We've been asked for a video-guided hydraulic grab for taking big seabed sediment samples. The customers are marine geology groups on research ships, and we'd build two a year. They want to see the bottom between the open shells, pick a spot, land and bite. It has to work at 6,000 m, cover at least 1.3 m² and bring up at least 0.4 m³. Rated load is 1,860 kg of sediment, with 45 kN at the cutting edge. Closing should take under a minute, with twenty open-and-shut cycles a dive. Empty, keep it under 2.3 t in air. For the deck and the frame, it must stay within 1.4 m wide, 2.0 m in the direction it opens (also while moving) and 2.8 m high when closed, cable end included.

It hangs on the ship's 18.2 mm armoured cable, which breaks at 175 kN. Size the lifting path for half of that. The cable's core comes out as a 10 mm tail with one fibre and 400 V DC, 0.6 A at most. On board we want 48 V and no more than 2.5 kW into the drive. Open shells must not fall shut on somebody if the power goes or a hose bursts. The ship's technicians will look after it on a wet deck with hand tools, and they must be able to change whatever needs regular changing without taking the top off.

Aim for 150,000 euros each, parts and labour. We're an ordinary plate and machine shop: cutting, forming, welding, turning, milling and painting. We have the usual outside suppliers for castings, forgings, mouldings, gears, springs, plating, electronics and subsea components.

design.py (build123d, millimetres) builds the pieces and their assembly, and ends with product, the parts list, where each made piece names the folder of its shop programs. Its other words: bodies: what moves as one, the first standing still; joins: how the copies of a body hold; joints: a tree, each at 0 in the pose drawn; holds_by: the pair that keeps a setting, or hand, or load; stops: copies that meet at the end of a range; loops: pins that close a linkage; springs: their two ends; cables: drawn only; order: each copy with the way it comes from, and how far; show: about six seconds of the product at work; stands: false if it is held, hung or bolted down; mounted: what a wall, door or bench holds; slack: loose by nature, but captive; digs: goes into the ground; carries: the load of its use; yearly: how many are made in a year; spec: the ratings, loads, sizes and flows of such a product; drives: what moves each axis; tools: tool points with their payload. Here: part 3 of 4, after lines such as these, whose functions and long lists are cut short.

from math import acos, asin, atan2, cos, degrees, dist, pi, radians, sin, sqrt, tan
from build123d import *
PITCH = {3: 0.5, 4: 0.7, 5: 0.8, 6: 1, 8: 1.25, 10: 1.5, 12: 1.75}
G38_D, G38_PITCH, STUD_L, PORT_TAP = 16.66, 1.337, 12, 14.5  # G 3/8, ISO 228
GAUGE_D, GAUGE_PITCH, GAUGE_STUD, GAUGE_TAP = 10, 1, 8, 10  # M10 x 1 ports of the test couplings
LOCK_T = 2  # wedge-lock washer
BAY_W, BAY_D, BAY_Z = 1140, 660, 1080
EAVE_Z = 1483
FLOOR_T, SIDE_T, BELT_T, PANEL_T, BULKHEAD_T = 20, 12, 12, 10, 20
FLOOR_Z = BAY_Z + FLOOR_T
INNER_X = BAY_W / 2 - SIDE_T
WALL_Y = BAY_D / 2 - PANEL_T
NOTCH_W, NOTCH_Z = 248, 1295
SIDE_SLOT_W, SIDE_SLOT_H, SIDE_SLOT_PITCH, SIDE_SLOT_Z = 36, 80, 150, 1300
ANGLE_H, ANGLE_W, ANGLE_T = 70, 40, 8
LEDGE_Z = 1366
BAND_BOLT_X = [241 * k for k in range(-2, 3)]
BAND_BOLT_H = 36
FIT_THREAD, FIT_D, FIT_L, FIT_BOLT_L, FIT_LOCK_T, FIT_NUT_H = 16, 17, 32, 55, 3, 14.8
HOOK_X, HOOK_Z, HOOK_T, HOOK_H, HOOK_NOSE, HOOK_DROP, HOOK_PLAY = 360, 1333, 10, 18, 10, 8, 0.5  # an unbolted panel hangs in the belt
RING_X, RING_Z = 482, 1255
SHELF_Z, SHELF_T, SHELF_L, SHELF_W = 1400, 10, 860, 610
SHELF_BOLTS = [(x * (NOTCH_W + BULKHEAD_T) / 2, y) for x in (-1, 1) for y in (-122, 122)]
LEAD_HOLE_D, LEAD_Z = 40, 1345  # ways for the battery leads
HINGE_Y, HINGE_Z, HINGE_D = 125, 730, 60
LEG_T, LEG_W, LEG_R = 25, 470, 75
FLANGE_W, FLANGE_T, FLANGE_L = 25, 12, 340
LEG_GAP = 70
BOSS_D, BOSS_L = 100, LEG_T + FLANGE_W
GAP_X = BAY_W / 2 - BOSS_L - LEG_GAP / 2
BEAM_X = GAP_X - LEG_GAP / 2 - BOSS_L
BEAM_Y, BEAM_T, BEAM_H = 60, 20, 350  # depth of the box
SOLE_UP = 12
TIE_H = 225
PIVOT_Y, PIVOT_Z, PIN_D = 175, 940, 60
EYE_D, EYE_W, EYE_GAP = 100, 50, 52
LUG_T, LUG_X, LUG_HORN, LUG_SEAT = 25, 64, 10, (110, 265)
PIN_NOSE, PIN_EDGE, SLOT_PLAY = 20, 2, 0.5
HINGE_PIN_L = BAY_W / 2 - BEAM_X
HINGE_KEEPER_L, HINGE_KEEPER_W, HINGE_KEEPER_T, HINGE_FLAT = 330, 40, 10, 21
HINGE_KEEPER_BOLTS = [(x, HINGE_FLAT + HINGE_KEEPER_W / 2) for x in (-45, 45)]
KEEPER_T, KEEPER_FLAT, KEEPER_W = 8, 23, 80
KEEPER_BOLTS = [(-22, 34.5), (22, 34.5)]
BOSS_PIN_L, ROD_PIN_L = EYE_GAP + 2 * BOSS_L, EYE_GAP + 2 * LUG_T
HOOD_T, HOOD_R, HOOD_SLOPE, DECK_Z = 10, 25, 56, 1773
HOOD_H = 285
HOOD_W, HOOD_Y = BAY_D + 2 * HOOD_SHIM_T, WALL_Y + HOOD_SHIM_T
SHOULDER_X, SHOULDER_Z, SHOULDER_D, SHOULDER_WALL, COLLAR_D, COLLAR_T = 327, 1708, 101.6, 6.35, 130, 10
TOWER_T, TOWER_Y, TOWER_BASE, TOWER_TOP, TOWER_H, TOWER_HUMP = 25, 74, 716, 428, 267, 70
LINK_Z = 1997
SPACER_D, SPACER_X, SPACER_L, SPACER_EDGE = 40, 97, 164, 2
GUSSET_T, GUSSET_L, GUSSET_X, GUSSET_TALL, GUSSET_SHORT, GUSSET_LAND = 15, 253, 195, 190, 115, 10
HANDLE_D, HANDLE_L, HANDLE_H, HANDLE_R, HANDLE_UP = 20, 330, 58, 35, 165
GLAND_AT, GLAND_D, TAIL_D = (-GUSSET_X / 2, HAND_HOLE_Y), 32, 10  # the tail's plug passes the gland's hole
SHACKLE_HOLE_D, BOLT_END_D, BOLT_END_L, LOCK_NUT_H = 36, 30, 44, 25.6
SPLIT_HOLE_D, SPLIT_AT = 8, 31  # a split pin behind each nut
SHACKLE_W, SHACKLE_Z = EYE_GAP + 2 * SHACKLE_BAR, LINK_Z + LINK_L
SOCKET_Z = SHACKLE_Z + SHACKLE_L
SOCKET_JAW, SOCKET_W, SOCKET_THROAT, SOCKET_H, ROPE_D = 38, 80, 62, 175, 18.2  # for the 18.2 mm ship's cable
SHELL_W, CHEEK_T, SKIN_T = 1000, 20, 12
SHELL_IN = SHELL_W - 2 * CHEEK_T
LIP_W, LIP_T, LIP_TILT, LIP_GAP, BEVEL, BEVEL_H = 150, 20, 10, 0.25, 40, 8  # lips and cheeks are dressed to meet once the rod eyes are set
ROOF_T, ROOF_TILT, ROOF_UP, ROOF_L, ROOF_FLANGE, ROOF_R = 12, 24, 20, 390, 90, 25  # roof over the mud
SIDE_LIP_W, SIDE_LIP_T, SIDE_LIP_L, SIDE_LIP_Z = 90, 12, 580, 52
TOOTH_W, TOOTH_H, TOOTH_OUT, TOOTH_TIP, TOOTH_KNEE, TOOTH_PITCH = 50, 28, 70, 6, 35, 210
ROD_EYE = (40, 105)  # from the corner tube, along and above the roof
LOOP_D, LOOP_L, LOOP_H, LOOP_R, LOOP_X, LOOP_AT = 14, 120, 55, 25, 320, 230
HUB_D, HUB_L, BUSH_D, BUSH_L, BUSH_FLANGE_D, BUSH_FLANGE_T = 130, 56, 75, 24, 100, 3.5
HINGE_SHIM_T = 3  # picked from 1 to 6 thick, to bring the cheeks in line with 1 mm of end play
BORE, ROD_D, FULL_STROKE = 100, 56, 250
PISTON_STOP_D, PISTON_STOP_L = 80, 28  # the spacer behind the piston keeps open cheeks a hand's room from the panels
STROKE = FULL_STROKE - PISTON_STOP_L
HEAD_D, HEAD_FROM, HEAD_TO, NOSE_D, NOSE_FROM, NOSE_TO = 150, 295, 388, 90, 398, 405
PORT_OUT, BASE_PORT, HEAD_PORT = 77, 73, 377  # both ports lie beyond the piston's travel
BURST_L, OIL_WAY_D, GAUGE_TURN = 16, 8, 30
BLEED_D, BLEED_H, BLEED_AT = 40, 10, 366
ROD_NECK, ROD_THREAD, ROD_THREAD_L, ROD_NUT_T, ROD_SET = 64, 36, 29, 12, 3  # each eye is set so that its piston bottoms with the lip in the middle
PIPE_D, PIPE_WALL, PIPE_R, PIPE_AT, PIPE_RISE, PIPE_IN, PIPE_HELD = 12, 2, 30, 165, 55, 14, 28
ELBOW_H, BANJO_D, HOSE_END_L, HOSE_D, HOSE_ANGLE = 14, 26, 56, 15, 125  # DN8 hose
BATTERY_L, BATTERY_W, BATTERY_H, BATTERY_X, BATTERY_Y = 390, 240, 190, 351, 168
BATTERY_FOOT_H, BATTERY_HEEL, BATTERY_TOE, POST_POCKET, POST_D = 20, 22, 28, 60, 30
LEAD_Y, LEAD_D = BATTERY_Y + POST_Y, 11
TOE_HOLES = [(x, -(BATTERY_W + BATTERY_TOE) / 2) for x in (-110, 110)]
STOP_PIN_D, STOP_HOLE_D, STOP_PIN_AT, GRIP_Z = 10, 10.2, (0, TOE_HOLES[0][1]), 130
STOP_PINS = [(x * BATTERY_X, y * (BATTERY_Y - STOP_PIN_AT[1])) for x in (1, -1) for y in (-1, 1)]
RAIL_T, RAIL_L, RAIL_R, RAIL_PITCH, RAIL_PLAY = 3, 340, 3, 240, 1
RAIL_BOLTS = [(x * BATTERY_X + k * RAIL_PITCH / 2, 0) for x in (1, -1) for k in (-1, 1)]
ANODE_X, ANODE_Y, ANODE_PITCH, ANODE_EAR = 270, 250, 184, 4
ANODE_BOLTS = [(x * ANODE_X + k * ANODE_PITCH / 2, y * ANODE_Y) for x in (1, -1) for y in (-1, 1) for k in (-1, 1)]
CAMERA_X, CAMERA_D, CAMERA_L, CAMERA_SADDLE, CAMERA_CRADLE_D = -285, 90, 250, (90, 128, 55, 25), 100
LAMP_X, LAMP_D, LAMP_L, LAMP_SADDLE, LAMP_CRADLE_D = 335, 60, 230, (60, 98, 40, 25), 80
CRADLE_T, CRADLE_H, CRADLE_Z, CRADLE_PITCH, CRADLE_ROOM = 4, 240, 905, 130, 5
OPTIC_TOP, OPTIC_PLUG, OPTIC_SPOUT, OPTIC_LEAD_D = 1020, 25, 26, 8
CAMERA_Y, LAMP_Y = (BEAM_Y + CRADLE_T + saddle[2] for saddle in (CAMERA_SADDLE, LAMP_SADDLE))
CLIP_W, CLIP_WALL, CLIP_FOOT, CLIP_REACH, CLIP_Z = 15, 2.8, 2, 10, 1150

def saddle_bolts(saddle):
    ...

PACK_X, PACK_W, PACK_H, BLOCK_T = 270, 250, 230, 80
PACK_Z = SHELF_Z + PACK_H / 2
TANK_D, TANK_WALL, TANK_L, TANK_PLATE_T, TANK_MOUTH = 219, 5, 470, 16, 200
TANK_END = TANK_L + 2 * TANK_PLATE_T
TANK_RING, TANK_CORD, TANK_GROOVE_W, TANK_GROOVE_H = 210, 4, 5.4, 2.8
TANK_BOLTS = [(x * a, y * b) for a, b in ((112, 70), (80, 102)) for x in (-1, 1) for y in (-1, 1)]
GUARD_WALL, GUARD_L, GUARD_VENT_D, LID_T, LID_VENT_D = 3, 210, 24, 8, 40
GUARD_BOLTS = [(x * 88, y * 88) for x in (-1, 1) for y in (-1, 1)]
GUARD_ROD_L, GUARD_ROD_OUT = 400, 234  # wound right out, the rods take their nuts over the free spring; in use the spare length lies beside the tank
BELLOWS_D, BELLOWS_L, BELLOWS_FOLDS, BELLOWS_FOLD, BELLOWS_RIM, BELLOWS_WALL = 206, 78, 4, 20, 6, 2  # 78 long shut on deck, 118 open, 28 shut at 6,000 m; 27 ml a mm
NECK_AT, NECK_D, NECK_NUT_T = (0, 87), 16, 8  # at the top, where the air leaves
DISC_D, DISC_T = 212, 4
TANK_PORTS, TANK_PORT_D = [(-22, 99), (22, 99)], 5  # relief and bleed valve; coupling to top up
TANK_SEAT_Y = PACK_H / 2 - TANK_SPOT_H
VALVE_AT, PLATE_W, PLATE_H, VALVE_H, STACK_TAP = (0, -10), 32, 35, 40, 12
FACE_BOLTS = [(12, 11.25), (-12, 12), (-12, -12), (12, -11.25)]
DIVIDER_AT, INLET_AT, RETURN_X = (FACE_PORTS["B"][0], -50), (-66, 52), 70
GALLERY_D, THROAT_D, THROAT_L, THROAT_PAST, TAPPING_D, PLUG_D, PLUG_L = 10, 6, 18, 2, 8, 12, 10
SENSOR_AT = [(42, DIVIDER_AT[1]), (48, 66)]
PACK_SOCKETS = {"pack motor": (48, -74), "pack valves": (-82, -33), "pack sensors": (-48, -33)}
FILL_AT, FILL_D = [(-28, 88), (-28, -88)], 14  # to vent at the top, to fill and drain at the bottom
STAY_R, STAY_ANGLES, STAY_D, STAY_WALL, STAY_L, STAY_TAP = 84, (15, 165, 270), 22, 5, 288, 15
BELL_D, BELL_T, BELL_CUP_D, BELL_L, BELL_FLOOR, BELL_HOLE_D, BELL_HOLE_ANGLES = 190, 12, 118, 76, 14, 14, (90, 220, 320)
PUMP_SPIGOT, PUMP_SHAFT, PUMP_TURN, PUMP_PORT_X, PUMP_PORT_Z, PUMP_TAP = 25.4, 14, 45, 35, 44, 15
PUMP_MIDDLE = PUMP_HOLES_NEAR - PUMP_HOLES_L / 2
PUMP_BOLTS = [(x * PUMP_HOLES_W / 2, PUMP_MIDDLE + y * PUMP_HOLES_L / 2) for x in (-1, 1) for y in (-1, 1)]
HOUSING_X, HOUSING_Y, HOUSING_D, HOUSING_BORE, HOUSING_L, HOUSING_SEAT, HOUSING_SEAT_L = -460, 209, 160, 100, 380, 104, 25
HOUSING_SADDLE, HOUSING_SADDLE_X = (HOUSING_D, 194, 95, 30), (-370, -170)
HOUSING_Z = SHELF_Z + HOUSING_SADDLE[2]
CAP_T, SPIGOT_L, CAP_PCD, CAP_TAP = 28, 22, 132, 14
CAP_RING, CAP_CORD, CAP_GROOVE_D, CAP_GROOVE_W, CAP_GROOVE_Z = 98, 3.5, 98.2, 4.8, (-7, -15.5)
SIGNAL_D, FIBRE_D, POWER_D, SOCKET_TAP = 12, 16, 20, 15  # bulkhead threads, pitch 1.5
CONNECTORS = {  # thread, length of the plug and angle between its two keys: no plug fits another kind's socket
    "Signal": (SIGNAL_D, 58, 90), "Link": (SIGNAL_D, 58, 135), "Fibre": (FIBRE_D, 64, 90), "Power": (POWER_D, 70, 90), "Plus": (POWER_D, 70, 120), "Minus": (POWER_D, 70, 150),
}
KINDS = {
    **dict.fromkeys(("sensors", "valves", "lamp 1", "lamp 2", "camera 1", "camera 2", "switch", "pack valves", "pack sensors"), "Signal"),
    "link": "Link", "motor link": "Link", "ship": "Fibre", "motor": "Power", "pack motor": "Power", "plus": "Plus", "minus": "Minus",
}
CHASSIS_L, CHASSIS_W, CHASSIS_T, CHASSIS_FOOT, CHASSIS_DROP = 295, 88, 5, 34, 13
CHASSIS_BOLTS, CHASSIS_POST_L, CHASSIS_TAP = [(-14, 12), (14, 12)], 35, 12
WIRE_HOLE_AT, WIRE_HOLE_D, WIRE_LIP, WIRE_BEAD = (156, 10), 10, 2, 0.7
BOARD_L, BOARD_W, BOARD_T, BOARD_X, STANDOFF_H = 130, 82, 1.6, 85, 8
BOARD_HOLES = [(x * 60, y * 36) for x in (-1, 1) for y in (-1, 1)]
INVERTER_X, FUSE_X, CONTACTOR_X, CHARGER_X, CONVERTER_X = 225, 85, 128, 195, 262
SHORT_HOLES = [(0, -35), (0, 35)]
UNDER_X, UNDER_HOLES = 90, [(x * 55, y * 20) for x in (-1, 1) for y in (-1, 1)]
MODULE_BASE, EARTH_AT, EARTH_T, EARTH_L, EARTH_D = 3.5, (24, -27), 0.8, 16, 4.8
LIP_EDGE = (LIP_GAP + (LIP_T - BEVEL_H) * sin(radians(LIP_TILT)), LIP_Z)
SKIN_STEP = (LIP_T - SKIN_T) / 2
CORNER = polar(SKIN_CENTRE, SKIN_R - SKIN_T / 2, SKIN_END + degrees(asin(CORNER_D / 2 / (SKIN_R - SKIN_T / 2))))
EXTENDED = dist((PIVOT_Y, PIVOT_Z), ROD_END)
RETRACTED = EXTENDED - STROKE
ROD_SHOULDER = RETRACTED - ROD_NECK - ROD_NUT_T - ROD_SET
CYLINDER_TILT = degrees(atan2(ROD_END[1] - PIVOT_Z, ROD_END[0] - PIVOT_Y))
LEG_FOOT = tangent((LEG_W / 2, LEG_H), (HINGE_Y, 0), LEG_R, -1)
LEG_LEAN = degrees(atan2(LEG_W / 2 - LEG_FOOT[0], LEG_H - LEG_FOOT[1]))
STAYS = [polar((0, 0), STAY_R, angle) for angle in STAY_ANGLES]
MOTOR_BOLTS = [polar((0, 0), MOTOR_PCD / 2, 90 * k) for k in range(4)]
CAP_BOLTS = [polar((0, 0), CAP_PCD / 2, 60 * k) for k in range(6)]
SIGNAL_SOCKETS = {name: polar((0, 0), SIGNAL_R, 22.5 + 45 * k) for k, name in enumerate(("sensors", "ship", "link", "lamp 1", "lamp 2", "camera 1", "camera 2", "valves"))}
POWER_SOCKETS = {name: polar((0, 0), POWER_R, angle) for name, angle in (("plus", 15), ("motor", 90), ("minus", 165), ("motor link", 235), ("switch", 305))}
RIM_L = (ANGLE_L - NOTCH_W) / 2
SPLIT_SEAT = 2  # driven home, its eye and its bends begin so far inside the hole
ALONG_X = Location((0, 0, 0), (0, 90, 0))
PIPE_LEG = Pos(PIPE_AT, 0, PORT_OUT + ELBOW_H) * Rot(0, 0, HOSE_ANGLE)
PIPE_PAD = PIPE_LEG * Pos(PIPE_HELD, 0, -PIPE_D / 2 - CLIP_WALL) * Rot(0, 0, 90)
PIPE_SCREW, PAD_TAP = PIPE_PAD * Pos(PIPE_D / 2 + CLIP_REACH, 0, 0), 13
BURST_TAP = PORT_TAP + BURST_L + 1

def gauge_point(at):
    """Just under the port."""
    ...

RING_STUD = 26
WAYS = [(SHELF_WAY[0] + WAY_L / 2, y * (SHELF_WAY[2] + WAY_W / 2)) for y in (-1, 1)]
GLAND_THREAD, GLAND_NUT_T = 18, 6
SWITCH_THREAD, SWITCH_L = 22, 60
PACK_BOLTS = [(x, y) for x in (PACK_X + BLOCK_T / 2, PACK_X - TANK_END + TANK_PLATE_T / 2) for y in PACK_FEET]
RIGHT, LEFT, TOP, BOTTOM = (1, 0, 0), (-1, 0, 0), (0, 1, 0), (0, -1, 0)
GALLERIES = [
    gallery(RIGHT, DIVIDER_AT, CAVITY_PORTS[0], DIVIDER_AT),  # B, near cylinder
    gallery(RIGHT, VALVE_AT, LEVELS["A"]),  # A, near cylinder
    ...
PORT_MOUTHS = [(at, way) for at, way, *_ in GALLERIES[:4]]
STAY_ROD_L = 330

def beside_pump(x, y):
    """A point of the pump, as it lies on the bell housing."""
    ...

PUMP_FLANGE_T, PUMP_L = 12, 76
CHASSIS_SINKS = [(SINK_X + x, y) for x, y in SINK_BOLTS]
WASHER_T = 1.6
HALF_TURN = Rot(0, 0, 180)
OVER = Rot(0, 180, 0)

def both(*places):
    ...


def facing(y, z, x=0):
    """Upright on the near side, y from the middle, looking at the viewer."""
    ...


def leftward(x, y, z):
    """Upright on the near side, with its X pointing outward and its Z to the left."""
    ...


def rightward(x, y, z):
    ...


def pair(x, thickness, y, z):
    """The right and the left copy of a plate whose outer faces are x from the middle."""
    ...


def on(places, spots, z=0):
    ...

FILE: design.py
LIP = Location(Plane((0, -LIP_EDGE[0], LIP_EDGE[1]), (0, -cos(radians(LIP_TILT)), sin(radians(LIP_TILT))), (0, sin(radians(LIP_TILT)), cos(radians(LIP_TILT)))))
ROOF = Location(Plane((0, -CORNER[0], CORNER[1]), (0, cos(radians(ROOF_TILT)), sin(radians(ROOF_TILT))), (0, -sin(radians(ROOF_TILT)), cos(radians(ROOF_TILT)))))
ROD_FORK = ROOF * Pos(ROD_EYE[0], 0, ROD_EYE[1]) * Location(Plane.XZ)
BASE_FORK = rightward(0, PIVOT_Y, PIVOT_Z)
TOWER_FORK = HALF_TURN * facing(0, LINK_Z)
BARREL = leftward(0, PIVOT_Y, PIVOT_Z) * Rot(0, 0, CYLINDER_TILT)
HUBS = [leftward(x + HUB_L / 2, HINGE_Y, HINGE_Z) for x in (GAP_X, -GAP_X)]
BOSS_FORKS = [*both(BASE_FORK), TOWER_FORK]
KEEPERS = [*[fork * Pos(0, 0, BOSS_PIN_L / 2) for fork in BOSS_FORKS], *both(ROD_FORK * Pos(0, 0, ROD_PIN_L / 2))]
HINGE_PINS = both(*[rightward(BEAM_X, y, HINGE_Z) for y in (HINGE_Y, -HINGE_Y)])
HINGE_KEEPERS = both(rightward(BAY_W / 2, 0, HINGE_Z))
OUTER_FLANGE_X, INNER_FLANGE_X = BAY_W / 2 - LEG_T, BEAM_X + BOSS_L
PACK = leftward(PACK_X, 0, PACK_Z)
BLOCK_OUT = PACK * Pos(0, 0, -BLOCK_T)
BELL = PACK * Pos(0, 0, STAY_L + BELL_T)
PUMP = BELL * Pos(0, 0, -BELL_L) * Rot(0, 0, PUMP_TURN)
PORTS = [PACK * Location(Plane(at, (0, 0, 1), way)) for at, way in PORT_MOUTHS]
BASE_ELBOWS = both(BARREL * Pos(BASE_PORT, 0, PORT_OUT) * Rot(0, 0, HOSE_ANGLE))
PIPE_UNIONS = both(BARREL * PIPE_LEG * Pos(PIPE_RISE, 0, 0) * ALONG_X)
LEAD_CLIPS = both(*[leftward(NOTCH_W / 2, y, CLIP_Z) for y in (LAMP_Y, -CAMERA_Y)])
HOOD_BOLTS = both(*[facing(HOOD_W / 2 + ANGLE_T, EAVE_Z + BAND_BOLT_H, x) for x in BAND_BOLT_X])
HEAD_PORTS = both(BARREL * Pos(HEAD_PORT, 0, PORT_OUT))
TANK_TOPS = [PACK * Location((x, TANK_SEAT_Y, TANK_END - TANK_PLATE_T / 2), (-90, 0, 0)) for x, _ in TANK_PORTS]
STACK = [PACK * Pos(*VALVE_AT, k * PLATE_H) for k in range(3)]
SWITCH = leftward(-BAY_W / 2, 0, SIDE_SLOT_Z)
LOCK_NUTS = [HALF_TURN * facing(SHACKLE_W / 2, SHACKLE_Z), leftward(-SOCKET_W / 2, 0, SOCKET_Z)]
PUMP_ELBOW = PUMP * Pos(PUMP_PORT_X, PUMP_MIDDLE, -PUMP_PORT_Z) * ALONG_X
PUMP_HOSE_AT = beside_pump(PUMP_PORT_X + ELBOW_H, PUMP_MIDDLE)
INLET_ELBOW = PACK * Pos(*INLET_AT) * Rot(0, 0, degrees(atan2(PUMP_HOSE_AT[1] - INLET_AT[1], PUMP_HOSE_AT[0] - INLET_AT[0])))
BANJOS = [*BASE_ELBOWS, *PORTS, PUMP_ELBOW, INLET_ELBOW]
HOUSINGS = [rightward(HOUSING_X, y, HOUSING_Z) for y in (HOUSING_Y, -HOUSING_Y)]  # motor control near, telemetry far
BLANK_CAPS = [housing * OVER for housing in HOUSINGS]
PLUG_CAPS = [housing * Pos(0, 0, HOUSING_L) for housing in HOUSINGS]
CHASSIS = [Pos(HOUSING_X + HOUSING_L - SPIGOT_L - CHASSIS_POST_L, y, HOUSING_Z - CHASSIS_DROP) * HALF_TURN for y in (-HOUSING_Y, HOUSING_Y)]
MODULES = {
    **{name: CHASSIS[k] * Pos(x, 0, CHASSIS_T) for name, k, x in (("Inverter", 0, INVERTER_X), ("Contactor", 0, CONTACTOR_X), ("Main fuse", 0, FUSE_X), ("Charger", 1, CHARGER_X), ("Converter", 1, CONVERTER_X))},
    "Multiplexer": CHASSIS[1] * Pos(UNDER_X, 0, 0) * Rot(180, 0, 0),
}
BOARD = CHASSIS[1] * Pos(BOARD_X, 0, CHASSIS_T + STANDOFF_H) * HALF_TURN
WET = {
    **{name: place * Pos(*at, CAP_T) for place, sockets in zip(PLUG_CAPS, (POWER_SOCKETS, SIGNAL_SOCKETS)) for name, at in sockets.items()},
    **{name: BLOCK_OUT * Pos(*at) * OVER for name, at in PACK_SOCKETS.items()},
}
OF_KIND = {kind: [name for name in WET if KINDS[name] == kind] for kind in CONNECTORS}
BATTERIES = both(*[Pos(x, -BATTERY_Y, FLOOR_Z) for x in (-BATTERY_X, BATTERY_X)])
EARTH = CHASSIS[1] * Pos(*EARTH_AT) * OVER
CAMERA_CRADLES, LAMP_CRADLES = (both(facing(BEAM_Y, CRADLE_Z, x)) for x in (CAMERA_X, LAMP_X))
CAMERA_SEATS, LAMP_SEATS = (on(cradles, [(0, -CRADLE_PITCH / 2), (0, CRADLE_PITCH / 2)], CRADLE_T) for cradles in (CAMERA_CRADLES, LAMP_CRADLES))
HOUSING_SEATS = [Pos(x, y, SHELF_Z) * Rot(0, 0, 90) for y in (-HOUSING_Y, HOUSING_Y) for x in HOUSING_SADDLE_X]


def clamps(seats, saddle, z=0):
    return on(seats, [(x, 0) for x in saddle_bolts(saddle)], 2 * saddle[2] + z)


def from_below(spots, z):
    return [Pos(x, y, z) * OVER for x, y in spots]


AT = {
    "Floor": [Pos(0, 0, BAY_Z)],
    "Side plate": both(rightward(INNER_X, 0, BAY_Z)),
    "Bulkhead": both(rightward(NOTCH_W / 2, 0, FLOOR_Z)),
    "Partition": [facing(-BELT_T / 2, FLOOR_Z)],
    "Belt": both(facing(WALL_Y - BELT_T, NOTCH_Z)),
    "Beam web": both(facing(BEAM_Y - BEAM_T, BAY_Z - BEAM_H)),
    "Beam sole": [Pos(0, 0, BAY_Z - BEAM_H + SOLE_UP)],
    "Diaphragm": both(leftward(LUG_X, 0, BAY_Z - BEAM_H + SOLE_UP + BEAM_T)),
    "Inner leg": both(rightward(BEAM_X, 0, HINGE_Z)),
    "Outer leg": both(rightward(BAY_W / 2 - LEG_T, 0, HINGE_Z)),
    "Leg tie": both(*[facing(BEAM_Y - BEAM_T, BAY_Z - TIE_H, x) for x in (GAP_X, -GAP_X)]),
    "Leg flange": both(*[place * Rot(0, 0, -LEG_LEAN) for x in (OUTER_FLANGE_X, INNER_FLANGE_X) for place in pair(x, FLANGE_W, LEG_FOOT[0], HINGE_Z + LEG_FOOT[1])]),
    "Leg boss": both(*[place for x in (BAY_W / 2, INNER_FLANGE_X) for place in pair(x, BOSS_L, HINGE_Y, HINGE_Z)]),
    "Cylinder lug": both(*pair(LUG_X, LUG_T, PIVOT_Y, PIVOT_Z)),
    "Pin boss": [fork * turn * Pos(0, 0, EYE_GAP / 2) for fork in BOSS_FORKS for turn in (Location(), OVER)],
    "Bay panel": both(facing(WALL_Y, BAY_Z)),
    "Panel angle": both(Pos(0, -BAY_D / 2, LEDGE_Z) * Rot(180, 0, 0)),
    "Panel rim": both(*[facing(BAY_D / 2, BAY_Z, x * (NOTCH_W + RIM_L) / 2) for x in (1, -1)]),
    "Panel hook": both(*[rightward(x - HOOK_T / 2, WALL_Y, HOOK_Z) for x in (HOOK_X, -HOOK_X)]),
    "Lashing ring": both(*[facing(BAY_D / 2, RING_Z, x) for x in (RING_X, -RING_X)]),
    "Ring nut": both(*[facing(WALL_Y, RING_Z, x) * OVER for x in (RING_X, -RING_X)]),
    "Hood shim": both(facing(WALL_Y, EAVE_Z)),
    "Hood nut": both(*[facing(WALL_Y - BELT_T, EAVE_Z + BAND_BOLT_H, x) * OVER for x in BAND_BOLT_X]),
    "Hood roof": [Pos(0, 0, DECK_Z - HOOD_T)],
    "Hood wall": both(facing(HOOD_Y, EAVE_Z)),
    "Hood angle": both(Pos(0, -HOOD_W / 2, EAVE_Z) * HALF_TURN),
    "Shoulder tube": both(facing(-HOOD_Y, SHOULDER_Z, SHOULDER_X)),
    "Collar": both(*[facing(HOOD_W / 2, SHOULDER_Z, x) for x in (SHOULDER_X, -SHOULDER_X)]),
    "Tower plate": both(facing(TOWER_Y - TOWER_T, DECK_Z)),

    "Tower spacer": both(facing(-SPACER_L / 2, LINK_Z, SPACER_X)),
    "Tall gusset": both(*pair(GUSSET_X + GUSSET_T / 2, GUSSET_T, TOWER_Y, DECK_Z)),
    "Short gusset": both(leftward(GUSSET_T / 2, TOWER_Y, DECK_Z)),
    "Handle": both(Pos(BAY_W / 2, 0, DECK_Z - HOOD_H) * Rot(0, HOOD_SLOPE, 0) * Pos(-HANDLE_UP, 0, 0)),
    "Lifting link": [facing(-EYE_W / 2, LINK_Z)],
    "Link bush": [facing(-EYE_W / 2, LINK_Z)],
    "Shackle": [Pos(0, 0, SHACKLE_Z)],
    "Shackle pin": [facing(SHACKLE_W / 2, SHACKLE_Z)],
    "Cable socket": [Pos(0, 0, SOCKET_Z)],
    "Socket bolt": [rightward(SOCKET_W / 2, 0, SOCKET_Z)],
    "Lock nut": LOCK_NUTS,
    "Split pin": [nut_place * Pos(BOLT_END_D / 2 - SPLIT_SEAT, 0, SPLIT_AT) * ALONG_X * Rot(0, 0, 90) for nut_place in LOCK_NUTS],
    "Shell skin": both(LIP * Pos(LIP_W, 0, SKIN_STEP)),
    "Lip": both(LIP),
    "Tooth": [turn * LIP * Pos(0, (k - (count - 1) / 2) * TOOTH_PITCH + TOOTH_W / 2, 0) * Location(Plane.XZ) for turn, count in ((Location(), 4), (HALF_TURN, 5)) for k in range(count)],
    "Cheek": both(*pair(SHELL_W / 2, CHEEK_T, HINGE_Y, HINGE_Z)),
    "Side lip": both(*[leftward(x * SHELL_W / 2, LIP_GAP, SIDE_LIP_Z + SIDE_LIP_L / 2) * Rot(turn, 0, 0) for x, turn in ((1, 180), (-1, 0))]),
    "Corner tube": both(leftward(SHELL_IN / 2, *CORNER)),
    "Shell roof": both(ROOF * Pos(0, 0, ROOF_UP - ROOF_T)),
    "Rod lug": both(ROD_FORK * Pos(0, 0, EYE_GAP / 2), ROD_FORK * Pos(0, 0, -ROD_PIN_L / 2)),
    "Shell loop": both(*on([ROOF], [(LOOP_AT, -LOOP_X), (LOOP_AT, LOOP_X)], ROOF_UP)),
    "Hub": both(*HUBS),
    "Hinge bush": both(*[hub * end for hub in HUBS for end in (OVER, Pos(0, 0, HUB_L))]),
    "Hinge shim": both(*[place for x in (GAP_X + LEG_GAP / 2, GAP_X - LEG_GAP / 2 + HINGE_SHIM_T) for place in pair(x, HINGE_SHIM_T, HINGE_Y, HINGE_Z)]),
    "Hinge pin": HINGE_PINS,
    "Hinge keeper": HINGE_KEEPERS,
    "Boss pin": [fork * Pos(0, 0, -BOSS_PIN_L / 2) for fork in BOSS_FORKS],
    "Rod pin": both(ROD_FORK * Pos(0, 0, -ROD_PIN_L / 2)),
    "Keeper": KEEPERS,
    "Cylinder barrel": both(BARREL),
    "Cylinder head": both(BARREL),
    "Bleed cap": both(BARREL * Location((BLEED_AT, HEAD_D / 2 - BLEED_H, 0), (-90, 0, 0))),
    "Piston rod": both(BARREL * Pos(STROKE, 0, 0)),
    "Rod eye": both(BARREL * Pos(EXTENDED, 0, 0)),
    "Rod nut": both(BARREL * Pos(EXTENDED - ROD_NECK - ROD_NUT_T, 0, 0) * ALONG_X * Rot(0, 0, 90)),
    "Burst valve": on(HEAD_PORTS, [(0, 0)], -PORT_TAP),
    "Test coupling": [*both(*[BARREL * gauge_point(at) for at in (BASE_PORT, HEAD_PORT)]), TANK_TOPS[1]],
    "Tube elbow": [place * HALF_TURN for place in HEAD_PORTS],
    "Return pipe": both(BARREL * Pos(PIPE_AT, 0, PORT_OUT + ELBOW_H)),
    "Pipe union": PIPE_UNIONS,
    "Hose elbow": BANJOS,
    "Banjo bolt": on(BANJOS, [(0, 0)], 2 * ELBOW_H),
    "Pipe clip": both(BARREL * PIPE_PAD),
    "Lead clip": LEAD_CLIPS,
    "Grommet": both(*[rightward(NOTCH_W / 2, y, LEAD_Z) for y in (LEAD_Y, -LEAD_Y)]),
    "Edge trim": on([Location()], WAYS, SHELF_Z - SHELF_T),
    "Tail gland": [Pos(*GLAND_AT, DECK_Z)],
    "Main switch": [SWITCH],
    "Gland nut": [*from_below([GLAND_AT], DECK_Z - HOOD_T), SWITCH * Pos(0, 0, -SIDE_T) * OVER],
    "Battery": BATTERIES,
    "Battery pin": on(BATTERIES, [STOP_PIN_AT], BATTERY_FOOT_H),
    "Battery rail": both(Pos(BATTERY_X, 0, FLOOR_Z) * Rot(0, 0, 90)),
    "Anode": from_below([(x * ANODE_X, y * ANODE_Y) for x in (1, -1) for y in (-1, 1)], BAY_Z),
    "Camera cradle": CAMERA_CRADLES,
    "Lamp cradle": LAMP_CRADLES,
    "Camera saddle": CAMERA_SEATS,
    "Lamp saddle": LAMP_SEATS,
    "Colour camera": [Pos(CAMERA_X, -CAMERA_Y, OPTIC_TOP)],
    "Mono camera": [HALF_TURN * Pos(CAMERA_X, -CAMERA_Y, OPTIC_TOP)],
    "Lamp": both(Pos(LAMP_X, -LAMP_Y, OPTIC_TOP) * HALF_TURN),
    "Shelf": [Pos(0, 0, SHELF_Z - SHELF_T)],
    "Valve block": [PACK],
    "Gallery plug": [PACK * Location(Plane(at, z_dir=way)) for at, way, *_ in GALLERIES if (at, way) not in PORT_MOUTHS],
    "Fill plug": [place * OVER for place in on([BLOCK_OUT], FILL_AT)],
    "Relief valve": STACK[:1],
    "Counterbalance valve": STACK[1:2],
    "Solenoid valve": STACK[2:],
    "Flow divider": on([PACK], [DIVIDER_AT]),
    "Pressure sensor": on([PACK], SENSOR_AT),
    "Stay rod": on([PACK], STAYS, STAY_ROD_L - STAY_TAP + 1),
    "Stay": on([PACK], STAYS),
    "Bell housing": [BELL],
    "Stay nut": on([BELL], STAYS),
    "Pump body": [PUMP],
    "Pump shaft": [PUMP],
    "Coupling": [PUMP],
    "Strainer": [PUMP * Pos(-PUMP_PORT_X, PUMP_MIDDLE, -PUMP_PORT_Z) * Rot(0, -90, 0)],
    "Motor stator": [BELL],
    "Motor rotor": [BELL * Rot(0, 0, PUMP_TURN)],
    "Tank ring": [PACK * Pos(0, 0, TANK_CORD / 2 - TANK_GROOVE_H)],
    "Tank flange": [PACK],
    "Tank tube": [PACK * Pos(0, 0, TANK_PLATE_T)],
    "Tank end": [PACK * Pos(0, 0, TANK_END - TANK_PLATE_T)],
    "Tank valve": TANK_TOPS[:1],
    "Bladder": [PACK * Pos(0, 0, TANK_END)],
    "Bladder nut": [PACK * Pos(*NECK_AT, TANK_END - TANK_PLATE_T) * OVER],
    "Bladder disc": [PACK * Pos(0, 0, TANK_END + BELLOWS_L)],
    "Bladder spring": [PACK * Pos(0, 0, TANK_END + BELLOWS_L + DISC_T)],
    "Bladder guard": [PACK * Pos(0, 0, TANK_END)],
    "Guard lid": [PACK * Pos(0, 0, TANK_END + GUARD_L)],
    "Housing tube": HOUSINGS,
    "Blank cap": BLANK_CAPS,
    "Power cap": PLUG_CAPS[:1],
    "Signal cap": PLUG_CAPS[1:],
    "Vent valve": on(BLANK_CAPS, [(0, 0)], CAP_T),
    "Cap ring": [place * Pos(0, 0, z) for place in [*BLANK_CAPS, *PLUG_CAPS] for z in CAP_GROOVE_Z],
    "Housing saddle": HOUSING_SEATS,
    "Chassis post": [place * OVER for place in on(PLUG_CAPS, CHASSIS_BOLTS, -SPIGOT_L)],
    "Chassis": CHASSIS,
    "Heat sink": on(PLUG_CAPS, [(0, 0)], -SPIGOT_L - CHASSIS_POST_L - CHASSIS_L),
    **{name: [place] for name, place in MODULES.items()},
    "Chassis grommet": on(CHASSIS[1:], [WIRE_HOLE_AT]),
    "Earth lug": [EARTH],
    "Standoff": on([BOARD], BOARD_HOLES, -STANDOFF_H),
    "Control board": [BOARD],
    **{f"{kind} {part}": [WET[name] for name in names] for kind, names in OF_KIND.items() for part in ("socket", "plug")},
    "Grease nipple": [*on(HINGE_PINS, [(0, 0)], HINGE_PIN_L + PIN_NOSE), *on(KEEPERS, [(0, 0)], PIN_NOSE)],
    "Bolt lock": on(HINGE_KEEPERS, HINGE_KEEPER_BOLTS, HINGE_KEEPER_T),
    "Hood lock": HOOD_BOLTS,
    "Keeper lock": on(KEEPERS, KEEPER_BOLTS, KEEPER_T),
    "Panel bolt": both(*[facing(BAY_D / 2 + ANGLE_T, LEDGE_Z - BAND_BOLT_H, x) for x in BAND_BOLT_X]),
    "Hood bolt": on(HOOD_BOLTS, [(0, 0)], FIT_LOCK_T),
    "Hinge keeper bolt": on(HINGE_KEEPERS, HINGE_KEEPER_BOLTS, HINGE_KEEPER_T + LOCK_T),
    "Keeper screw": on(KEEPERS, KEEPER_BOLTS, KEEPER_T + LOCK_T),
    "Clip screw": [*on(both(BARREL * PIPE_SCREW), [(0, 0)], CLIP_FOOT), *on(LEAD_CLIPS, [(OPTIC_LEAD_D / 2 + CLIP_REACH, 0)], CLIP_FOOT)],
    "Rail screw": on([Location()], RAIL_BOLTS, FLOOR_Z + RAIL_T),
    "Battery screw": on(BATTERIES, TOE_HOLES, BATTERY_FOOT_H),
    "Earth screw": [EARTH * Pos(0, 0, EARTH_T)],
    "Anode screw": from_below(ANODE_BOLTS, BAY_Z - ANODE_EAR),
    "Shelf screw": on([Location()], SHELF_BOLTS, SHELF_Z),
    "Pack screw": from_below(PACK_BOLTS, SHELF_Z - SHELF_T),
    "Tank screw": [place * OVER for place in on([BLOCK_OUT], TANK_BOLTS)],
    "Motor screw": [place * OVER for place in on([BELL], MOTOR_BOLTS, -BELL_T)],
    "Pump screw": [place * OVER for place in on([PUMP], PUMP_BOLTS, -PUMP_FLANGE_T)],
    "Guard rod": on([PACK], GUARD_BOLTS, TANK_END + GUARD_ROD_OUT),
    "Guard nut": on([PACK], GUARD_BOLTS, TANK_END + GUARD_L + LID_T),
    "Cap screw": on([*BLANK_CAPS, *PLUG_CAPS], CAP_BOLTS, CAP_T),
    "Stack screw": on(STACK[2:], FACE_BOLTS, VALVE_H),
    "Chassis screw": [place * OVER for place in on(PLUG_CAPS, CHASSIS_BOLTS, -SPIGOT_L - CHASSIS_POST_L - CHASSIS_T)],
    "Sink screw": on(CHASSIS, CHASSIS_SINKS, CHASSIS_T),
    "Module screw": [screw for name, place in MODULES.items() for screw in on([place], {"Inverter": BOARD_HOLES, "Multiplexer": UNDER_HOLES}.get(name, SHORT_HOLES), MODULE_BASE)],
    "Board screw": on([BOARD], BOARD_HOLES, BOARD_T),
    "Saddle washer": [*clamps(CAMERA_SEATS, CAMERA_SADDLE), *clamps(LAMP_SEATS, LAMP_SADDLE), *clamps(HOUSING_SEATS, HOUSING_SADDLE)],
    "Camera screw": clamps(CAMERA_SEATS, CAMERA_SADDLE, WASHER_T),
    "Lamp screw": clamps(LAMP_SEATS, LAMP_SADDLE, WASHER_T),
    "Housing screw": clamps(HOUSING_SEATS, HOUSING_SADDLE, WASHER_T),
}


# Joins and order of assembly


def named(name, *numbers):
    return [f"{name}-{k}" for k in numbers or range(1, len(AT[name]) + 1)]


def opposite(name, k):
    count = len(AT[name])
    return (k - 1 + count // 2) % count + 1


def half(name, far):
    """The near or the far copies of a piece."""
    count = len(AT[name]) // 2
    return list(range(1 + far * count, 1 + (far + 1) * count))


def join(how, a, b, *pairs):
    return [[f"{a}-{i}", f"{b}-{k}", how] for i, k in pairs or [(1, 1)]]


def join_both(how, a, b, *pairs):
    """The pairs of the near side, and the same ones half a turn round."""
    pairs = pairs or [(1, 1)]
    return join(how, a, b, *pairs, *[(opposite(a, i), opposite(b, k)) for i, k in pairs])


def rounded(vector):
    return [round(v, 4) + 0 for v in vector]


def put(name, numbers, way=None, travel=0):
    return [{"put": named(name, *numbers), **({"from": rounded(way), "travel": travel} if way else {})}]


def push(name, travel, numbers=(), way=(0, 0, 1)):
    """Copies that come in along an axis of their own: one step for each direction."""
    found = {}
    for k in numbers or range(1, len(AT[name]) + 1):
        found.setdefault(tuple(rounded((AT[name][k - 1] * Pos(way)).position - AT[name][k - 1].position)), []).append(k)
    return [step for direction, some in found.items() for step in put(name, some, direction, travel)]


def sideways(name, rise):
    """Copies that come in from the near and the far side, and then go down or up into place."""
    return [{"put": named(name, *half(name, far)), "path": [[0, 0, rise], [0, (2 * far - 1) * 100, 0]]} for far in (0, 1)]


def unit(*copies, **way):
    return [{"put": list(copies), **way}]


def group(name, steps, way, travel):
    return [{"group": name, "steps": steps}, {"put": [f"@{name}"], "from": rounded(way), "travel": travel}]


BACK, ABOVE, BELOW = (0, 0, -1), (0, 0, 1), (0, 0, -1)
SHELL_PIECES = ["Shell skin", "Lip", "Cheek", "Side lip", "Corner tube", "Shell roof", "Rod lug", "Shell loop", "Hub", "Hinge bush"]
TEETH = [range(1, 5), range(5, 10)]
LEGS = [("Outer leg", 1, (1, 6)), ("Outer leg", 2, (5, 2)), ("Inner leg", 1, (3, 8)), ("Inner leg", 2, (7, 4))]  # with their bosses and flanges


def leg_steps(name, number, fittings):
    out = 1 if number == 1 else -1
    inward = (-out if name == "Outer leg" else out, 0, 0)
    return group(f"{name} {number}", put(name, [number]) + put("Leg boss", fittings, inward, 80) + put("Leg flange", fittings, inward, 80), (out, 0, 0), 300)


def shell_steps(far):
    out, k = (1 if far else -1), far + 1
    right, left = half("Cheek", far)
    return group(f"shell {k}", [
        *put("Shell skin", [k]), *push("Lip", 200, [k], (-1, 0, 0)), *push("Tooth", 80, TEETH[far], (0, -1, 0)), *put("Corner tube", [k], (0, out, 1), 150),
        *push("Shell roof", 450, [k], (1, 0, 0)), *push("Rod lug", 200, half("Rod lug", far), (0, 1, 0)), *push("Shell loop", 80, half("Shell loop", far)),
        *push("Cheek", 100, [right], BACK), *push("Cheek", 100, [left]), *push("Side lip", 50, half("Side lip", far)),
        *push("Hub", 100, [right], BACK), *push("Hub", 100, [left]), *push("Hinge bush", 50, half("Hinge bush", far)),
    ], (0, out, 0), 900)


def cylinder_steps(k):
    return group(f"cylinder {k}", [
        *unit(*[f"{name}-{k}" for name in ("Cylinder barrel", "Cylinder head", "Bleed cap", "Piston rod", "Rod nut", "Rod eye")]),
        *push("Test coupling", 40, [2 * k - 1, 2 * k]), *push("Hose elbow", 40, [k]), *push("Banjo bolt", 60, [k]), *push("Burst valve", 50, [k]), *push("Tube elbow", 40, [k]), *push("Return pipe", 20, [k], (-1, 0, 0)),
        *push("Pipe clip", 40, [k], (0, -1, 0)), *push("Pipe union", 40, [k]), *push("Clip screw", 30, [k]),
    ], (0, 2 * k - 3, 1), 900)


def pin_steps(name, number, keeper):
    screws = [2 * keeper - 1, 2 * keeper]
    return [*push(name, 220, [number]), *push("Keeper", 40, [keeper], (0, 1, 0)), *push("Keeper lock", 30, screws), *push("Keeper screw", 40, screws), *push("Grease nipple", 30, [4 + keeper])]


def optic_steps(kind, copies, washers):
    return [
        *push(f"{kind} cradle", 300),
        *[step for far, copy in enumerate(copies) for step in group(f"{kind} {far + 1}", [*unit(copy), *put(f"{kind} saddle", half(f"{kind} saddle", far), ABOVE, 260)], (0, 2 * far - 1, 0), 300)],
        *push("Saddle washer", 30, washers), *push(f"{kind} screw", 160),
    ]


def socket_steps(sockets):
    return [step for kind, names in OF_KIND.items() if set(names) & set(sockets) for step in push(f"{kind} socket", 40, [k + 1 for k, name in enumerate(names) if name in sockets])]


def housing_steps(k, modules, cap_name, sockets):
    """Everything is built and wired on the cap that has the sockets; then the tube slides over it."""
    two = [2 * k - 1, 2 * k]
    return group(f"housing {k}", [
        *put(cap_name, [1]), *push("Cap ring", 30, [2 * k + 3], BACK), *push("Cap ring", 30, [2 * k + 4], BACK), *socket_steps(sockets), *push("Chassis post", 30, two),
        *push("Chassis", 60, [k], (1, 0, 0)), *push("Chassis screw", 30, two), *put("Heat sink", [k], BELOW, 30), *push("Sink screw", 30, two), *modules,
        *push("Housing tube", 400, [k], BACK), *put("Housing saddle", half("Housing saddle", k - 1), LEFT, 320), *push("Cap screw", 60, range(6 * k + 7, 6 * k + 13)),
        *group(f"cap {k}", [*put("Blank cap", [k]), *push("Cap ring", 30, two[:1], BACK), *push("Cap ring", 30, two[1:], BACK), *push("Vent valve", 30, [k])], LEFT, 60), *push("Cap screw", 60, range(6 * k - 5, 6 * k + 1)),
    ], ABOVE, 500)


def panel_steps(far):
    """A panel is hung on the belt by its hooks before its bolts go in."""
    out = (0, 2 * far - 1, 0)
    steps_aside = [
        *put("Bay panel", [far + 1]), *put("Panel angle", [far + 1], out, 60), *push("Panel rim", 40, half("Panel rim", far)), *push("Panel hook", 40, half("Panel hook", far), (1, 0, 0)),
        *push("Lashing ring", 40, half("Lashing ring", far)), *push("Ring nut", 30, half("Ring nut", far)),
    ]
    return [{"group": f"panel {far + 1}", "steps": steps_aside}, {"put": [f"@panel {far + 1}"], "path": [[0, 0, HOOK_DROP + 2], [0, 100 * out[1], 0]]}]


PACK_STEPS = [
    *put("Valve block", [1]), *push("Gallery plug", 30), *push("Fill plug", 30), *socket_steps(PACK_SOCKETS),
    *push("Hose elbow", 40, [8]), *push("Banjo bolt", 60, [8]), *push("Flow divider", 100), *push("Pressure sensor", 100),
    *push("Relief valve", 60), *push("Counterbalance valve", 60), *push("Solenoid valve", 60), *push("Stack screw", 140),
    *push("Stay rod", 100), *push("Stay", 350),
    *group("motor pump", [
        *put("Bell housing", [1]), *unit("Pump body-1", "Pump shaft-1", **{"from": [1, 0, 0], "travel": 80}), *push("Pump screw", 90), *push("Strainer", 60), *push("Hose elbow", 40, [7]), *push("Banjo bolt", 60, [7]), *push("Coupling", 100),
        *unit("Motor stator-1", "Motor rotor-1", **{"from": [-1, 0, 0], "travel": 80}), *push("Motor screw", 30),
    ], (-1, 0, 0), 250),
    *push("Stay nut", 200), *push("Tank ring", 520),
    *group("tank", [*put("Tank tube", [1]), *push("Tank flange", 50, way=BACK), *push("Tank end", 50), *push("Bladder", 40), *push("Bladder nut", 520), *push("Tank valve", 30), *push("Test coupling", 30, [5])], (-1, 0, 0), 520),
    *push("Tank screw", 110), *push("Guard rod", GUARD_ROD_L - GUARD_ROD_OUT + 14), *group("guard", [*put("Bladder guard", [1]), *push("Guard lid", 30), *push("Bladder spring", 250, way=BACK), *push("Bladder disc", 120, way=BACK)], (-1, 0, 0), 260), *push("Guard nut", 40),
    *push("Hose elbow", 40, range(3, 7)), *push("Banjo bolt", 60, range(3, 7)),
]
HOOD_STEPS = [
    *put("Hood roof", [1]), *push("Shoulder tube", 700), *push("Hood wall", 60), *push("Collar", 40), *put("Hood angle", [1], (0, -1, 0), 60), *put("Hood angle", [2], (0, 1, 0), 60),
    *push("Tower plate", 300, way=(0, 1, 0)), *push("Tall gusset", 250, way=(1, 1, 0)), *push("Short gusset", 250, way=(1, 1, 0)), *push("Pin boss", 80, (5, 6)), *push("Tower spacer", 200), *push("Handle", 60), *push("Tail gland", 40), *push("Gland nut", 30, [1]),
]
ORDER = [
    *put("Floor", [1]), *put("Beam web", [1], BELOW, 60), *put("Diaphragm", (1, 2), (0, 1, 0), 350), *put("Beam sole", [1], (0, 1, 0), 350), *put("Beam web", [2], (0, 1, 0), 350),
    *push("Cylinder lug", 300, way=(1, 0, 0)), *put("Pin boss", (1, 2), (0, -1, 0), 200), *put("Pin boss", (3, 4), (0, 1, 0), 200),
    *leg_steps(*LEGS[2]), *leg_steps(*LEGS[3]), *put("Leg tie", (1, 4), (1, 0, 0), 200), *put("Leg tie", (2, 3), (-1, 0, 0), 200), *leg_steps(*LEGS[0]), *leg_steps(*LEGS[1]),
    *put("Partition", [1], ABOVE, 60), *put("Bulkhead", (1, 2), ABOVE, 350), *push("Side plate", 60), *push("Belt", 60), *push("Hood nut", 30),
    *optic_steps("Camera", ["Colour camera-1", "Mono camera-1"], range(1, 9)), *optic_steps("Lamp", named("Lamp"), range(9, 17)), *push("Anode", 500), *push("Anode screw", 500),
    *shell_steps(0), *shell_steps(1), *push("Hinge shim", 150, way=(1, 0, 0)), *push("Hinge pin", 220),
    *push("Hinge keeper", 45, way=(0, 1, 0)), *push("Bolt lock", 30), *push("Hinge keeper bolt", 40), *push("Grease nipple", 30, range(1, 5)),
    *cylinder_steps(1), *cylinder_steps(2), *pin_steps("Boss pin", 1, 1), *pin_steps("Boss pin", 2, 2), *pin_steps("Rod pin", 1, 4), *pin_steps("Rod pin", 2, 5),
    *push("Grommet", 40), *push("Lead clip", 40), *push("Clip screw", 30, range(3, 7)), *push("Battery rail", 500), *push("Rail screw", 500), *push("Main switch", 80), *push("Gland nut", 60, [2]),
    *push("Battery", 330, way=(0, -1, 0)), *sideways("Battery pin", 55), *sideways("Battery screw", 40),
    *group("shelf", [*put("Shelf", [1]), *push("Edge trim", 30), *group("power pack", PACK_STEPS, ABOVE, 60), *push("Pack screw", 40)], ABOVE, 300), *push("Shelf screw", 300),
    *housing_steps(1, [*push("Inverter", 60), *push("Contactor", 60), *push("Main fuse", 60), *push("Module screw", 50, range(1, 9))], "Power cap", POWER_SOCKETS),
    *housing_steps(2, [*push("Chassis grommet", 20), *push("Multiplexer", 60), *push("Charger", 60), *push("Converter", 60), *push("Module screw", 50, range(9, 17)), *push("Earth lug", 30), *push("Earth screw", 30), *push("Standoff", 40), *push("Control board", 60), *push("Board screw", 40)], "Signal cap", SIGNAL_SOCKETS),
    *push("Saddle washer", 30, range(17, 25)), *push("Housing screw", 220), *[{"put": named(f"{kind} plug"), "path": [[60, 0, 0], [0, 0, 400]]} for kind in CONNECTORS if kind != "Fibre"],
    *panel_steps(0), *panel_steps(1), *push("Panel bolt", 50), *group("hood", HOOD_STEPS, ABOVE, 300), *sideways("Hood shim", -70), *push("Hood lock", 30), *push("Hood bolt", 70),
    {"put": named("Fibre plug"), "path": [[110, 0, 0], [0, 0, 400]]},  # through the hand hole
    *group("link", [*put("Lifting link", [1]), *push("Link bush", 70)], ABOVE, 150), *pin_steps("Boss pin", 3, 3),
    *push("Shackle", 120), *push("Shackle pin", 170), *push("Lock nut", 50, [1]), *push("Cable socket", 120), *push("Socket bolt", 140), *push("Lock nut", 50, [2]),
    *push("Split pin", 70),
]
JOINS = [
    *join_both("weld", "Beam web", "Floor"), *join("weld", "Diaphragm", "Beam web", (1, 1), (2, 1)), *join_both("weld", "Beam sole", "Beam web"),
    *join_both("weld", "Cylinder lug", "Beam web", (1, 1), (2, 1)), *join("weld", "Pin boss", "Cylinder lug", (1, 1), (2, 2), (3, 3), (4, 4)),  # the stainless bosses take 309L filler
    *[entry for name, number, fittings in LEGS for part in ("Leg boss", "Leg flange") for entry in join("weld", part, name, *[(k, number) for k in fittings])],
    *join_both("weld", "Inner leg", "Floor"), *join_both("weld", "Inner leg", "Beam web", (1, 1), (1, 2)), *join_both("weld", "Outer leg", "Floor"), *join_both("weld", "Outer leg", "Side plate"),
    *join_both("weld", "Leg tie", "Inner leg", (1, 1), (2, 2)), *join_both("weld", "Leg tie", "Outer leg", (1, 1), (2, 2)),
    *join("weld", "Partition", "Floor"), *join_both("weld", "Bulkhead", "Floor"), *join_both("weld", "Bulkhead", "Partition"), *join_both("weld", "Side plate", "Floor"),
    *join_both("weld", "Belt", "Side plate", (1, 1), (1, 2)), *join_both("weld", "Belt", "Bulkhead", (1, 1), (1, 2)),
    *join_both("weld", "Panel angle", "Bay panel"), *join_both("weld", "Panel rim", "Bay panel", (1, 1), (2, 1)),  # stitch welds
    *join_both("weld", "Panel hook", "Bay panel", (1, 1), (2, 1)), *join_both("weld", "Hood nut", "Belt", *[(k, 1) for k in half("Hood nut", 0)]),  # the nuts are tacked on with their bolts in
    *join_both("weld", "Hood wall", "Hood roof"), *join_both("weld", "Hood angle", "Hood wall"), *join_both("weld", "Shoulder tube", "Hood wall", (1, 1), (1, 2)), *join_both("weld", "Collar", "Hood wall", (1, 1), (2, 1)),
    *join_both("weld", "Tower plate", "Hood roof"), *join_both("weld", "Tower spacer", "Tower plate", (1, 1), (1, 2)), *join("weld", "Pin boss", "Tower plate", (5, 2), (6, 1)), *join_both("weld", "Handle", "Hood roof"),
    *[entry for other in ("Hood roof", "Tower plate") for entry in join_both("weld", "Tall gusset", other, (1, 1), (2, 1)) + join_both("weld", "Short gusset", other)],
    *join_both("weld", "Lip", "Shell skin"), *join("weld", "Tooth", "Lip", *[(k, far + 1) for far in (0, 1) for k in TEETH[far]]), *join_both("weld", "Corner tube", "Shell skin"), *join_both("weld", "Shell roof", "Corner tube"),
    *[entry for other in ("Shell skin", "Lip", "Corner tube", "Shell roof") for entry in join_both("weld", "Cheek", other, (1, 1), (2, 1))],
    *[entry for name, other in (("Rod lug", "Corner tube"), ("Rod lug", "Shell roof"), ("Shell loop", "Shell roof")) for entry in join_both("weld", name, other, (1, 1), (2, 1))],
    *join_both("weld", "Side lip", "Cheek", (1, 1), (2, 2)), *join_both("weld", "Hub", "Cheek", (1, 1), (2, 2)),
    *join_both("press", "Hinge bush", "Hub", (1, 1), (2, 1), (3, 2), (4, 2)), *join("press", "Link bush", "Lifting link"),
    *join_both("crimp", "Return pipe", "Tube elbow"), *join_both("crimp", "Return pipe", "Pipe union"),  # cutting rings under union nuts
    *join("weld", "Tank tube", "Tank flange"), *join("weld", "Tank tube", "Tank end"), *join("weld", "Bladder guard", "Guard lid"),  # TIG
    *join("snap", "Battery pin", "Floor", *[(k + 1, 1) for k in range(len(STOP_PINS))]),
    *join("clamp", "Camera saddle", "Colour camera", (1, 1), (2, 1)), *join("clamp", "Camera saddle", "Mono camera", (3, 1), (4, 1)),
    *join_both("clamp", "Lamp saddle", "Lamp", (1, 1), (2, 1)), *join_both("clamp", "Housing saddle", "Housing tube", (1, 1), (2, 1)),
]


# Pieces

S355, STAINLESS, WEAR, TITANIUM, ACETAL, BRONZE = "structural steel S355", "stainless steel 316", "wear steel 450 HB", "titanium grade 2", "acetal (POM)", "phosphor bronze"
GREY, SHELL_GREY, BLUE, BRIGHT = "#9b9da1 paint", "#46484a paint", "#1360b8 paint", "stainless steel"
MADE = [
    (S355, GREY, ["Floor", "Side plate", "Bulkhead", "Partition", "Belt", "Beam web", "Beam sole", "Diaphragm", "Inner leg", "Outer leg", "Leg tie", "Leg flange", "Leg boss", "Cylinder lug", "Bay panel", "Panel angle", "Panel rim", "Panel hook", "Shelf"]),
    (S355, GREY, ["Hood roof", "Hood wall", "Hood angle", "Shoulder tube", "Collar", "Tower plate", "Tower spacer", "Tall gusset", "Short gusset", "Handle", "Lifting link"]),
    (S355, GREY, ["Cheek", "Rod lug", "Hub"]),
    (S355, SHELL_GREY, ["Shell skin", "Corner tube", "Shell roof", "Shell loop"]),
    (WEAR, SHELL_GREY, ["Lip", "Tooth"]),
    (WEAR, GREY, ["Side lip"]),
    (STAINLESS, BRIGHT, ["Hinge pin", "Boss pin", "Rod pin"]),  # 137 MPa in the boss pins at 190 bar, against a yield of 205
    (STAINLESS, BRIGHT, ["Pin boss", "Hinge keeper", "Keeper", "Hinge shim", "Hood shim", "Battery rail", "Return pipe", "Camera cradle", "Lamp cradle"]),
    (STAINLESS, BRIGHT, ["Valve block", "Stay", "Tank flange", "Tank tube", "Tank end", "Bladder guard", "Guard lid", "Bladder disc"]),  # 1.4571
    (BRONZE, "bronze", ["Hinge bush", "Link bush"]),
    (TITANIUM, "titanium", ["Housing tube", "Blank cap", "Power cap", "Signal cap"]),  # 171 MPa in the tubes at 600 bar and 180 at their seats, against a yield of 275
    (ACETAL, "white plastic", ["Camera saddle", "Lamp saddle", "Housing saddle"]),
    ("aluminium 6061-T6", "aluminium", ["Bell housing", "Heat sink"]),
    ("aluminium 5052-H32", "aluminium", ["Chassis"]),
    ("FR4", "green plastic", ["Control board"]),
]

def thread(male, d, pitch, start, end):
    """From and to are points, or heights on the Z axis."""
    return {"male": male, "d": d, "pitch": pitch, **{key: list(at) if isinstance(at, tuple) else [0, 0, at] for key, at in (("from", start), ("to", end))}}


def bought(name, material, finish, grams, *threads):
    return {"bought": name, "material": material, "finish": finish, "grams": grams, **({"threads": list(threads)} if threads else {})}


def cylinder_ports(at, depth):
    ends = (tuple((gauge_point(at) * Pos(0, 0, z)).position) for z in (0, -GAUGE_TAP))
    return thread(False, G38_D, G38_PITCH, (at, 0, PORT_OUT), (at, 0, PORT_OUT - depth)), thread(False, GAUGE_D, GAUGE_PITCH, *ends)


def connector(kind, ways):
    d = CONNECTORS[kind][0]
    pitch = 1.5 if d == POWER_D else 1
    return {
        f"{kind} socket": bought(f"wet bulkhead socket M{d}x1.5 with face seal, 600 bar, {ways}", TITANIUM, "titanium", round(d**2 / 4), thread(True, d, 1.5, 0, -12), thread(True, d + 4, pitch, 10, 26)),
        f"{kind} plug": bought(f"keyed wet plug with locking sleeve M{d + 4}x{pitch}, {ways}", "POM", "red plastic", round(d**2 / 5), thread(False, d + 4, pitch, 12, 26)),
    }


CYLINDER = f"hydraulic cylinder {BORE}/{ROD_D} x {FULL_STROKE} with {PISTON_STOP_L} mm spacer behind the piston, double-acting, subsea, bushed eyes for {PIN_D} mm pins, adjustable rod eye, 250 bar"
MOTOR, GEAR_PUMP = "oil-immersed brushless motor 48 V 2.5 kW 3000 rpm", "gear pump size 1, 2.1 cm3, 250 bar, 1:8 taper shaft"
G38, GAUGE = thread(True, G38_D, G38_PITCH, 0, -STUD_L), thread(True, GAUGE_D, GAUGE_PITCH, 0, -GAUGE_STUD)
BOUGHT = {
    "Cylinder barrel": bought(CYLINDER, "steel", BLUE, 14500, *cylinder_ports(BASE_PORT, PORT_TAP), thread(False, 6, PITCH[6], tuple(PIPE_SCREW.position), tuple((PIPE_SCREW * Pos(0, 0, -PAD_TAP)).position))),
    "Cylinder head": bought(CYLINDER, STAINLESS, "#dfe1e3 paint", 7600, *cylinder_ports(HEAD_PORT, BURST_TAP), thread(False, BLEED_D, 1.5, (BLEED_AT, HEAD_D / 2, 0), (BLEED_AT, HEAD_D / 2 - BLEED_H, 0))),
    "Bleed cap": bought(CYLINDER, "steel", BLUE, 100, thread(True, BLEED_D, 1.5, 0, BLEED_H)),
    "Piston rod": bought(CYLINDER, STAINLESS, "chrome", 8900, thread(True, ROD_THREAD, 2, (ROD_SHOULDER, 0, 0), (RETRACTED - ROD_NECK + ROD_THREAD_L, 0, 0))),
    "Rod eye": bought(CYLINDER, "steel", BLUE, 2500, thread(False, ROD_THREAD, 2, (-ROD_NECK, 0, 0), (ROD_THREAD_L + ROD_SET - ROD_NECK, 0, 0))),
    "Rod nut": bought(CYLINDER, STAINLESS, BRIGHT, 110, thread(False, ROD_THREAD, 2, 0, ROD_NUT_T)),
    "Burst valve": bought("screw-in hose-burst valve G3/8, shuts at 6 l/min, 350 bar", STAINLESS, BRIGHT, 22, thread(True, G38_D, G38_PITCH, 0, -BURST_L)),
    "Test coupling": bought("test coupling M10x1 with captive seal and cap, 630 bar", STAINLESS, BRIGHT, 55, GAUGE),
    "Tube elbow": bought("adjustable elbow G3/8 with captive seal, for 12 mm tube, cutting ring, 315 bar", STAINLESS, BRIGHT, 110, G38),
    "Hose elbow": bought("banjo hose end for G3/8 with two captive seals, DN8, 350 bar", STAINLESS, BRIGHT, 130),
    "Banjo bolt": bought("banjo bolt G3/8, 350 bar", STAINLESS, BRIGHT, 80, thread(True, G38_D, G38_PITCH, -2 * ELBOW_H, -2 * ELBOW_H - STUD_L)),
    "Pipe union": bought("hose end DN8 for 12 mm tube, cutting ring, 315 bar", STAINLESS, BRIGHT, 100),
    "Shackle": bought("twisted eye shackle, bolt type, 12 t", "steel", "zinc steel", 3200),
    "Shackle pin": bought("shackle safety bolt 35 mm, drilled M30 end, 12 t", "steel", BLUE, 1250, thread(True, BOLT_END_D, 3.5, -SHACKLE_W, -SHACKLE_W - BOLT_END_L)),
    "Cable socket": bought("open cable socket for 18.2 mm armoured cable, 175 kN, with core gland", STAINLESS, BRIGHT, 5200),
    "Socket bolt": bought("clevis bolt 35 x 80, drilled M30 end", STAINLESS, BRIGHT, 1180, thread(True, BOLT_END_D, 3.5, -SOCKET_W, -SOCKET_W - BOLT_END_L)),
    "Lock nut": bought("hexagon lock nut M30", STAINLESS, BRIGHT, 230, thread(False, BOLT_END_D, 3.5, 0, LOCK_NUT_H)),
    "Split pin": {**bought("opened split pin ISO1234 8 x 50, in 30 mm pin, stainless A4", STAINLESS, BRIGHT, 24), "set": True},
    "Hood bolt": bought(f"fitted hexagon bolt M{FIT_THREAD} x {FIT_BOLT_L}, shank {FIT_D} k6, stainless A4-80", STAINLESS, BRIGHT, 125, thread(True, FIT_THREAD, 2, -FIT_L, -FIT_BOLT_L)),
    "Hood lock": bought("stainless A4 wedge-lock washer pair for M16", STAINLESS, BRIGHT, 6),
    "Battery pin": bought("detent pin 10 x 40 with ring, stainless, 47 kN double shear", STAINLESS, BRIGHT, 39),
    "Main switch": bought("lockable two-pole subsea main switch 60 V 10 A, 6000 m, M32x1.5, with moulded lead", TITANIUM, "titanium", 380, thread(True, GLAND_D, 1.5, 0, -SWITCH_THREAD)),
    "Lashing ring": bought("swivel lashing ring M12, 500 kg", STAINLESS, BRIGHT, 330, thread(True, 12, PITCH[12], 0, -RING_STUD)),
    "Grommet": bought("split grommet for a 40 mm hole in a 20 mm wall, grips 11 mm cable", "rubber CR", "black rubber", 35),
    "Chassis grommet": bought("grommet for a 10 mm hole in a 5 mm plate, 4 mm bore", "rubber CR", "black rubber", 0.6),
    "Edge trim": bought("push-on edge protector for 10 mm plate, 500 long", "rubber CR", "black rubber", 30),
    "Tail gland": bought("split gland M32x1.5 with long thread, grips 10 mm cable", STAINLESS, BRIGHT, 170, thread(True, GLAND_D, 1.5, 0, -GLAND_THREAD)),
    "Gland nut": bought("gland's back nut M32x1.5", STAINLESS, BRIGHT, 30, thread(False, GLAND_D, 1.5, 0, GLAND_NUT_T)),
    "Lead clip": bought("stainless A4 cushioned loop for 8 mm cable, M6", STAINLESS, BRIGHT, 10),
    "Pipe clip": bought("stainless A4 cushioned loop for 12 mm tube, M6", STAINLESS, BRIGHT, 12),
    "Bolt lock": bought("stainless A4 wedge-lock washer pair for M12", STAINLESS, BRIGHT, 2.3),
    "Keeper lock": bought("stainless A4 wedge-lock washer pair for M8", STAINLESS, BRIGHT, 1.2),
    "Earth lug": bought("tinned earth lug for M3 and 2.5 mm2", "copper", "tin", 0.7),
    "Battery": bought("oil-compensated lead-acid battery 12 V 80 Ah, with 125 A fuse, two wet connectors, handle, two sunk lifting eyes and sleeved screw holes", "HDPE", "#e06a1b plastic", 38000),
    "Anode": bought("zinc anode 2 kg, bolt-on", "zinc", "zinc", 2000),
    "Colour camera": bought("colour video camera 26 V 12 W, 6000 m, sapphire port, with plug", TITANIUM, "titanium", 4500),
    "Mono camera": bought("low-light monochrome video camera 26 V 6 W, 6000 m, with plug", TITANIUM, "titanium", 4500),
    "Lamp": bought("LED lamp 26 V 40 W, 6000 m, with plug", TITANIUM, "titanium", 1800),
    "Gallery plug": bought("stainless A4 taper plug M12x1.5, 400 bar", STAINLESS, BRIGHT, 7, thread(True, PLUG_D, 1.5, 0, -PLUG_L)),
    "Fill plug": bought("stainless A4 collar plug M14x1.5 with captive seal", STAINLESS, BRIGHT, 18, thread(True, FILL_D, 1.5, 0, -12)),
    "Relief valve": bought("sandwich relief valve ISO 4401-02, P to T, set to 190 bar, with captive O-rings", "steel", "zinc steel", 550),
    "Solenoid valve": bought("solenoid valve 4/3 ISO 4401-02, A and B to tank at rest, two coils 26 V 1.2 A, with captive O-rings", "steel", "blackened steel", 1150),
    "Counterbalance valve": bought("sandwich double counterbalance valve ISO 4401-02, set to 190 bar, with captive O-rings", "steel", "zinc steel", 750),
